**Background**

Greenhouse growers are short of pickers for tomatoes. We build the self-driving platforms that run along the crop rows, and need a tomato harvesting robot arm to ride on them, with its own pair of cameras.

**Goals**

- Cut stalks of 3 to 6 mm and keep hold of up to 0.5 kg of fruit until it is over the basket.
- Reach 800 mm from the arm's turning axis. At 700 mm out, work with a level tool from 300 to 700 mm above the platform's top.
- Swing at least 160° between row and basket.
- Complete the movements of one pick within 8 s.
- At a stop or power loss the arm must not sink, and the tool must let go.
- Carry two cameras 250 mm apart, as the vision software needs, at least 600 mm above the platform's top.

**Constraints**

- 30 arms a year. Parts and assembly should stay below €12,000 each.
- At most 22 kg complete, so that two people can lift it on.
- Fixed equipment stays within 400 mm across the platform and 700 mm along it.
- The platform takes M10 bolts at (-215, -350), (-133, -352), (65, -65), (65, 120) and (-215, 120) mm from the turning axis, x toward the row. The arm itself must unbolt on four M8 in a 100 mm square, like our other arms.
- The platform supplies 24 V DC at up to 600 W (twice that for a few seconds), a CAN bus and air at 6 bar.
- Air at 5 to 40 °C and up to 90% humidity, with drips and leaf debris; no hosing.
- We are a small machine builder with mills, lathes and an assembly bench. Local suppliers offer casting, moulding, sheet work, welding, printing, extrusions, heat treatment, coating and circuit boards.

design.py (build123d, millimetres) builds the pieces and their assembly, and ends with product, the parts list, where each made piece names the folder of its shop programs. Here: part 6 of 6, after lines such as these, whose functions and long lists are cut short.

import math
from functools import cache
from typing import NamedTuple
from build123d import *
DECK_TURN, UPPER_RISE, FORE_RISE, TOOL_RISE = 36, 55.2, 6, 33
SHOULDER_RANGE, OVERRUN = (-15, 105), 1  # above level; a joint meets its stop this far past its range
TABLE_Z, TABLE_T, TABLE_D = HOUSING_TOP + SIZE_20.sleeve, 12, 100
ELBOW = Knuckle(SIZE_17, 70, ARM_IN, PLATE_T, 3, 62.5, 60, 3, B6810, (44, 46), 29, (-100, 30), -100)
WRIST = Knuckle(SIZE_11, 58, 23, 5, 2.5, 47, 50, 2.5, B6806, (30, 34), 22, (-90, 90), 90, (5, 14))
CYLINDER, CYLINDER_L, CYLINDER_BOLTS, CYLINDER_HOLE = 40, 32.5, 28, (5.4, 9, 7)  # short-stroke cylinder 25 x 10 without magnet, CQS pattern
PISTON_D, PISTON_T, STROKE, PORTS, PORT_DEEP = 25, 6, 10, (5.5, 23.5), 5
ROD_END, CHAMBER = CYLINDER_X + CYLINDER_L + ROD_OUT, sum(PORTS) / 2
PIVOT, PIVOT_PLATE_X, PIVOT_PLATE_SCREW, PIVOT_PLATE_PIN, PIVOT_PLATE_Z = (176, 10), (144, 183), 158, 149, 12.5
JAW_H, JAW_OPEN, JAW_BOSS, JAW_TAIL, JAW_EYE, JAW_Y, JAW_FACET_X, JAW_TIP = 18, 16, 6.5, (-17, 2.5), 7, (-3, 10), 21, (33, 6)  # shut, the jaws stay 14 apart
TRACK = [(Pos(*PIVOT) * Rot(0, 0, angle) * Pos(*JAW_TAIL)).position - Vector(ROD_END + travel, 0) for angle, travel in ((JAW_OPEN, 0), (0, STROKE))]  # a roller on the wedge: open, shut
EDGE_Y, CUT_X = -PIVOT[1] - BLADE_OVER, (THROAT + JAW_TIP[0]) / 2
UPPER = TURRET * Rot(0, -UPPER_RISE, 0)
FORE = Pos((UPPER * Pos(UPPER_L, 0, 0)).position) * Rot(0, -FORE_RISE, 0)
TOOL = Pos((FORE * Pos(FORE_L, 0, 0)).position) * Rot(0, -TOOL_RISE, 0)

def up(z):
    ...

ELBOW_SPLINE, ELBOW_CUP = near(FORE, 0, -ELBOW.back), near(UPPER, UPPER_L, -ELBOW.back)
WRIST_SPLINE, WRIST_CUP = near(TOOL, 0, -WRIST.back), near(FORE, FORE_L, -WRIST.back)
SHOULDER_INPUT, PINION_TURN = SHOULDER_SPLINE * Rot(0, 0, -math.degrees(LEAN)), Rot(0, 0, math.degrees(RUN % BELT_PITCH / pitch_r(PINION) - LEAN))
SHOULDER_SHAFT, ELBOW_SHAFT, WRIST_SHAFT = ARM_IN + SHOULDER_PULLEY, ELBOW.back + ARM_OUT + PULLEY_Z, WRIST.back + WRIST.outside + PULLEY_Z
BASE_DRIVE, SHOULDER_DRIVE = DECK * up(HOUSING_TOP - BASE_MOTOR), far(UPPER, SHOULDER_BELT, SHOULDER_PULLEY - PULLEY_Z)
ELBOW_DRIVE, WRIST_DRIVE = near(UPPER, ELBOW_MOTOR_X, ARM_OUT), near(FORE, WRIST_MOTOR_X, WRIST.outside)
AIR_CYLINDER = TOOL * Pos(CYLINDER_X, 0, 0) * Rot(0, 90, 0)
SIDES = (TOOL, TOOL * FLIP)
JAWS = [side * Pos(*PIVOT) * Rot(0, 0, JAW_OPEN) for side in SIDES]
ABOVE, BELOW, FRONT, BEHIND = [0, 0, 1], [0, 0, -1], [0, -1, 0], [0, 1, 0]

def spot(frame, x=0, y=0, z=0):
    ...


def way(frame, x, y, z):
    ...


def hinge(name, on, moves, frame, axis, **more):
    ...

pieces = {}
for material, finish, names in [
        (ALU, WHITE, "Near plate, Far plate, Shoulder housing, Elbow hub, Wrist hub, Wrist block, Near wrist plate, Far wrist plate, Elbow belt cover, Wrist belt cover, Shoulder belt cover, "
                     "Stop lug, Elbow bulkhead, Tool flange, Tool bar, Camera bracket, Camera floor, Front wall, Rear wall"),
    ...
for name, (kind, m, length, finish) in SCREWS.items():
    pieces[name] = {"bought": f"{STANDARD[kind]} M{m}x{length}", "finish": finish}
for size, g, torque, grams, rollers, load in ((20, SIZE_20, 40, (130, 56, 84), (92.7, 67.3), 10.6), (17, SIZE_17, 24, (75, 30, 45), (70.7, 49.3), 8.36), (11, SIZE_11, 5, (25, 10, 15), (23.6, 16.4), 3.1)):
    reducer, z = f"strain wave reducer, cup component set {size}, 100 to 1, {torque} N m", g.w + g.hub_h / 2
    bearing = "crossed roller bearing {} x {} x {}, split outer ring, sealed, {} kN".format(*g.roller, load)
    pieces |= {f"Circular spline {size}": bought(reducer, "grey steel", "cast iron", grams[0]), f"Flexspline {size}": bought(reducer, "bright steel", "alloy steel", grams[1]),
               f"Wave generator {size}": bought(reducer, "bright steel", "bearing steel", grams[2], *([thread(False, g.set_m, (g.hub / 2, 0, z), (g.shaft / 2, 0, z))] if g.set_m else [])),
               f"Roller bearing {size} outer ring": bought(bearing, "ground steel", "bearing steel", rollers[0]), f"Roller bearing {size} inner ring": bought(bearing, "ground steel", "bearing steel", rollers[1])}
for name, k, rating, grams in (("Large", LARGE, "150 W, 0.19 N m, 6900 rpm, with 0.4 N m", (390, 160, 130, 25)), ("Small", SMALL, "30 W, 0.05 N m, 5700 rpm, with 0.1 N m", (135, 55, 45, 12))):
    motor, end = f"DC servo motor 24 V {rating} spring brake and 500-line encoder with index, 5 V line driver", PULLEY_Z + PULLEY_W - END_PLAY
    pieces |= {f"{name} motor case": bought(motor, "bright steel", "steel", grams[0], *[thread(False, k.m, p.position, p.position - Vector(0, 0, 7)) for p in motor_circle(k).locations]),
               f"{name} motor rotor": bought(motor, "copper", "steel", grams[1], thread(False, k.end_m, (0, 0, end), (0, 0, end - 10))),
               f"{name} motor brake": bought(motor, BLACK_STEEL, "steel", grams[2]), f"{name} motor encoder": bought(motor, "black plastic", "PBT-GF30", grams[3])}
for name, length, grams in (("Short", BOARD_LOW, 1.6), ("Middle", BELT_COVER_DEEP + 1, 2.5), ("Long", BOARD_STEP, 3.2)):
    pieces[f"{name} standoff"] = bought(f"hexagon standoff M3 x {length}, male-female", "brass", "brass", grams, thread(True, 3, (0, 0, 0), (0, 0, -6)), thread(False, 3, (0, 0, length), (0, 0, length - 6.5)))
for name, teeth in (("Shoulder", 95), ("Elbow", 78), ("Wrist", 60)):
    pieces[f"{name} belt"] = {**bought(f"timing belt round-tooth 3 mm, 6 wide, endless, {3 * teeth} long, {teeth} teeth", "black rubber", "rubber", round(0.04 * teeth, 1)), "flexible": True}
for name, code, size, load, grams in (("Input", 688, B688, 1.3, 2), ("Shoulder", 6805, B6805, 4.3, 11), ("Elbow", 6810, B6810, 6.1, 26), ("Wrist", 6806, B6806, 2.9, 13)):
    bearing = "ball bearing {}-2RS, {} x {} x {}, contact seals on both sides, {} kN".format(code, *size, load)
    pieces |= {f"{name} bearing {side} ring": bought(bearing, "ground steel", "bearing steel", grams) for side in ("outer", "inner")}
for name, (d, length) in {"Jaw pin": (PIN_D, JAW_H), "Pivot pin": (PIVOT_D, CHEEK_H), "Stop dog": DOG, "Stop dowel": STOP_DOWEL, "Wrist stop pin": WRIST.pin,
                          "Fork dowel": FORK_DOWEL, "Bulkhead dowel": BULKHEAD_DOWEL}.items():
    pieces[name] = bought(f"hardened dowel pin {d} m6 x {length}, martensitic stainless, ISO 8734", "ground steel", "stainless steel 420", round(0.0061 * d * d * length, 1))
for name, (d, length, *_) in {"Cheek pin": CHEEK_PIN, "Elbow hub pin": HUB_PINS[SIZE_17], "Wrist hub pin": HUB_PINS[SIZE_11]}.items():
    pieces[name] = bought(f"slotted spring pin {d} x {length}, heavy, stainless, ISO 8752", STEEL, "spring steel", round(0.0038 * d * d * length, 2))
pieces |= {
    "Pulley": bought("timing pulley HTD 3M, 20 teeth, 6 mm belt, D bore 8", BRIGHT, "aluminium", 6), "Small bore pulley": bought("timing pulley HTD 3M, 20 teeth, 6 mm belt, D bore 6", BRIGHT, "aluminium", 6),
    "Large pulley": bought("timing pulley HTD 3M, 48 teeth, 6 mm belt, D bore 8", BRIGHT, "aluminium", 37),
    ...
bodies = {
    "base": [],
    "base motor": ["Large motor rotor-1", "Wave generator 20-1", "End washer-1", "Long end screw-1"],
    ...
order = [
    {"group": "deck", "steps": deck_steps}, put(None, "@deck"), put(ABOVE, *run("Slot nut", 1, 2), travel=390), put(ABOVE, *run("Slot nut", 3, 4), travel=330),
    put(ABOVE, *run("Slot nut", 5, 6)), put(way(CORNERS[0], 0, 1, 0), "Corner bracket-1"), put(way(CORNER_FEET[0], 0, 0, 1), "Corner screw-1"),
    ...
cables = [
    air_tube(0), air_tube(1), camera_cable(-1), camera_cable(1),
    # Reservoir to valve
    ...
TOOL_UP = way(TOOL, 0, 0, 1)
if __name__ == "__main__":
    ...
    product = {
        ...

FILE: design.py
        "pieces": pieces,
        "bodies": bodies,
        "joins": [
            *[[f"Upright dowel-{k}", "Turntable-1", "press"] for k in range(1, 5)], ["Lip seal-1", "Seal ring-1", "press"],
            ["Shaft seal-1", "Motor flange-1", "press"], ["Stop dog-1", "Turntable-1", "press"], ["Stop buffer-1", "Stop dog-1", "press"], ["Stop dowel-3", "Turntable-1", "press"],
            *[[f"{j} hub pin-{k}", hub, "press"] for j, hub in (("Elbow", "Output hub 17-1"), ("Wrist", "Output hub 11-1")) for k in (1, 2, 3)],
            *[join for k in (1, 2) for join in ([f"Stop dowel-{k}", "Base housing-1", "press"], [f"Pivot pin-{k}", "Pivot plate-1", "press"], [f"Inlet nut-{k}", "Top panel-1", "press"])],
            *[[f"Cheek pin-{k}", host, "press"] for k, host in enumerate(3 * ["Near cheek-1"] + 3 * ["Far cheek-1"], 1)],
            *[[f"Thread bush-{k}", host, "glue"] for k, host in enumerate(("Conduit block-1", "Conduit block-1", "Conduit inlet-1"), 1)],
            *[[f"Stop pad-{k}", "Elbow bulkhead-1" if k < 3 else "Shoulder stop-1", "glue"] for k in range(1, 7)],
            *[[f"{name}-{k}", host, "press"] for k in range(1, 5)
              for name, host in (("Lid insert", "Junction box-1"), ("Board insert", "Junction box-1"), ("Fork dowel", "Wrist block-1"), ("Bulkhead dowel", "Elbow bulkhead-1"))],
            *[join for k in (1, 2) for join in ([f"Jaw pin-{k}", f"Jaw-{k}", "press"], [f"Stalk pad-{k}", f"Finger-{k}", "glue"])],
            *[[f"Home magnet-{k}", host, "glue"] for k, host in enumerate(("Wrist retainer-1", "Elbow retainer-1", "Input cap-1", "Home vane-1"), 1)],
            *[[f"Input bearing outer ring-{k + 1}", ("Wrist ring-1", "Input cap-1", "Elbow ring-1")[k // 2], "press"] for k in range(6)],
            ["Shoulder bearing outer ring-1", "Far upright-1", "press"], ["Tube trim-1", "Forearm tube-1", "glue"], ["Wrist stop pin-1", "Wrist hub-1", "press"],
            # The wedge is drawn tight onto the rod's end, and its stud is bonded with high-strength threadlocker.
            ["Wedge-1", "Rod stud-1", "glue"],
            # The tube is bonded on both spigots as well as screwed.
            ["Forearm tube-1", "Elbow hub-1", "glue"], ["Forearm tube-1", "Wrist block-1", "glue"],
            # The knuckles' inner rings are gripped only by their O-rings, so each input ring draws out for greasing.
            *[[f"{j} {a}-1", f"{j} {b}-1", "press"] for j in ("Elbow", "Wrist") for a, b in (("bearing outer ring", "hub"), ("O-ring", "bearing inner ring"))],
            # The bushes, end caps and cable holders hold by barbed ribs, which are drawn as a smooth fit
            ["Cable bush-3", "Deck plate-1", "press"],
            *[join for k in (1, 2) for join in ([f"Cable bush-{k}", "Camera floor-1", "press"], [f"End cap-{k}", "Camera rail-1", "press"])],
            *[[f"Cable holder-{k}", host, "press"] for k, host in enumerate(("Camera mast-1", "Camera post-1", "Camera post-2"), 1)],
        ],
        "joints": [
            hinge("base", "base", "turret", up(TABLE_Z), ABOVE, range=[DECK_TURN - 90, DECK_TURN + 90]),
            hinge("shoulder", "turret", "upper arm", UPPER, FRONT, range=[a - UPPER_RISE for a in SHOULDER_RANGE]),
            hinge("elbow", "upper arm", "forearm", FORE, FRONT, range=[UPPER_RISE - FORE_RISE + a for a in ELBOW.range]),
            hinge("wrist", "forearm", "tool", TOOL, FRONT, range=[FORE_RISE - TOOL_RISE + a for a in WRIST.range]),
            hinge("base motor", "base", "base motor", BASE_DRIVE, ABOVE),
            hinge("shoulder input", "upper arm", "shoulder input", SHOULDER_INPUT * up(SHOULDER_SHAFT), FRONT), hinge("shoulder motor", "upper arm", "shoulder motor", SHOULDER_DRIVE, FRONT),
            hinge("elbow input", "upper arm", "elbow input", ELBOW_CUP * up(ELBOW_SHAFT), FRONT), hinge("elbow motor", "upper arm", "elbow motor", ELBOW_DRIVE, FRONT),
            hinge("wrist input", "forearm", "wrist input", WRIST_CUP * up(WRIST_SHAFT), FRONT), hinge("wrist motor", "forearm", "wrist motor", WRIST_DRIVE, FRONT),
            {"name": "shears", "type": "slide", "on": "tool", "moves": "piston", "at": spot(AIR_CYLINDER, 0, 0, CYLINDER_L), "axis": way(TOOL, 1, 0, 0), "range": [0, STROKE]},
            *[hinge(f"{side} jaw", "tool", f"{side} jaw", jaw, TOOL_UP) for side, jaw in zip(("far", "near"), JAWS)],
        ],
        "loops": [{"between": ["piston", f"{name} jaw"], "type": "slot", "along": way(side, *(TRACK[1] - TRACK[0])), "at": spot(jaw, *JAW_TAIL), "axis": TOOL_UP}
                  for name, side, jaw in zip(("far", "near"), SIDES, JAWS)],
        "stops": [{"joint": "shears", "at": end, "between": ["Piston rod-1", "Cylinder body-1"]} for end in (0, STROKE)],
        "couples": [
            {"follows": "base motor", "drive": "base", "ratio": -100, "between": ["Wave generator 20-1", "Flexspline 20-1"], "unit": True},
            {"follows": "shoulder input", "drive": "shoulder", "ratio": 100, "between": ["Wave generator 20-2", "Circular spline 20-2"], "unit": True},
            {"follows": "elbow input", "drive": "elbow", "ratio": 101, "between": ["Wave generator 17-1", "Circular spline 17-1"], "unit": True},
            {"follows": "wrist input", "drive": "wrist", "ratio": 101, "between": ["Wave generator 11-1", "Circular spline 11-1"], "unit": True},
            {"follows": "shoulder motor", "drive": "shoulder input", "between": ["Pulley-4", "Large pulley-1"], "belt": "Shoulder belt-1"},
            {"follows": "elbow motor", "drive": "elbow input", "between": ["Pulley-3", "Pulley-2"], "belt": "Elbow belt-1"},
            {"follows": "wrist motor", "drive": "wrist input", "between": ["Small bore pulley-1", "Pulley-1"], "belt": "Wrist belt-1"},
        ],
        # Rated torque is the motor's times belt and reducer at 70% efficiency; the drivers' current limit sets the peak at twice that.
        "drives": [
            {"joint": "base", "by": ["Large motor case-1", "Large motor rotor-1"], "rated": 13, "peak": 26, "speed": 90, "brake": True},
            {"joint": "shoulder", "by": ["Large motor case-3", "Large motor rotor-3"], "rated": 31, "peak": 62, "speed": 60, "brake": True},
            {"joint": "elbow", "by": ["Large motor case-2", "Large motor rotor-2"], "rated": 13, "peak": 26, "speed": 90, "brake": True},
            {"joint": "wrist", "by": ["Small motor case-1", "Small motor rotor-1"], "rated": 3.5, "peak": 7, "speed": 90, "brake": True},
            {"joint": "shears", "by": ["Cylinder body-1", "Piston rod-1"], "rated": 265, "peak": 295, "speed": 50},
        ],
        "tools": [{"on": "Pivot plate-1", "at": spot(TOOL, PIVOT[0] + CUT_X), "payload_kg": 0.5}],
        "cables": cables,
        "order": order,
        "show": [
            {"move": {"base": 20, "shoulder": -14, "elbow": 14, "wrist": -30}, "seconds": 1.2}, {"move": {"shears": STROKE}, "seconds": 0.4},
            {"move": {"shoulder": 25, "elbow": -35, "wrist": -20}, "seconds": 1.1}, {"move": {"base": -50, "shoulder": -8, "elbow": -48, "wrist": 25}, "seconds": 1.5},
            {"move": {"shears": 0}, "seconds": 0.4}, {"move": {"base": 0, "shoulder": 0, "elbow": 0, "wrist": 0}, "seconds": 1.4},
        ],
        "stands": False, "mounted": ["Deck plate-1"],
        # The work is a 6 mm stalk at the tool point, 24.5 from the pivots: 85 N to cut it and 17 N into the pads, on each of the two jaws. The wedge gives 165 N there, after friction.
        "spec": {"grams": 18200, "volts": 24, "watts": 600, "mates": [["Pedestal foot-1", "holes 100"]],
                 "work": [{"drive": "shears", "by": "fluid", "out": "far jaw", "travel": JAW_OPEN, "newtons": 2 * (85 + 17) * CUT_X, "rated": 265}],
                 "flows": [{"of": "air", "bar": 6, "in": spot(AIR_CYLINDER, -CYLINDER / 2 - 10, 0, PORTS[1]), "out": spot(AIR_CYLINDER, 3 - PISTON_D / 2, 0, CHAMBER + 4), "bore": 1.5}]},
    }
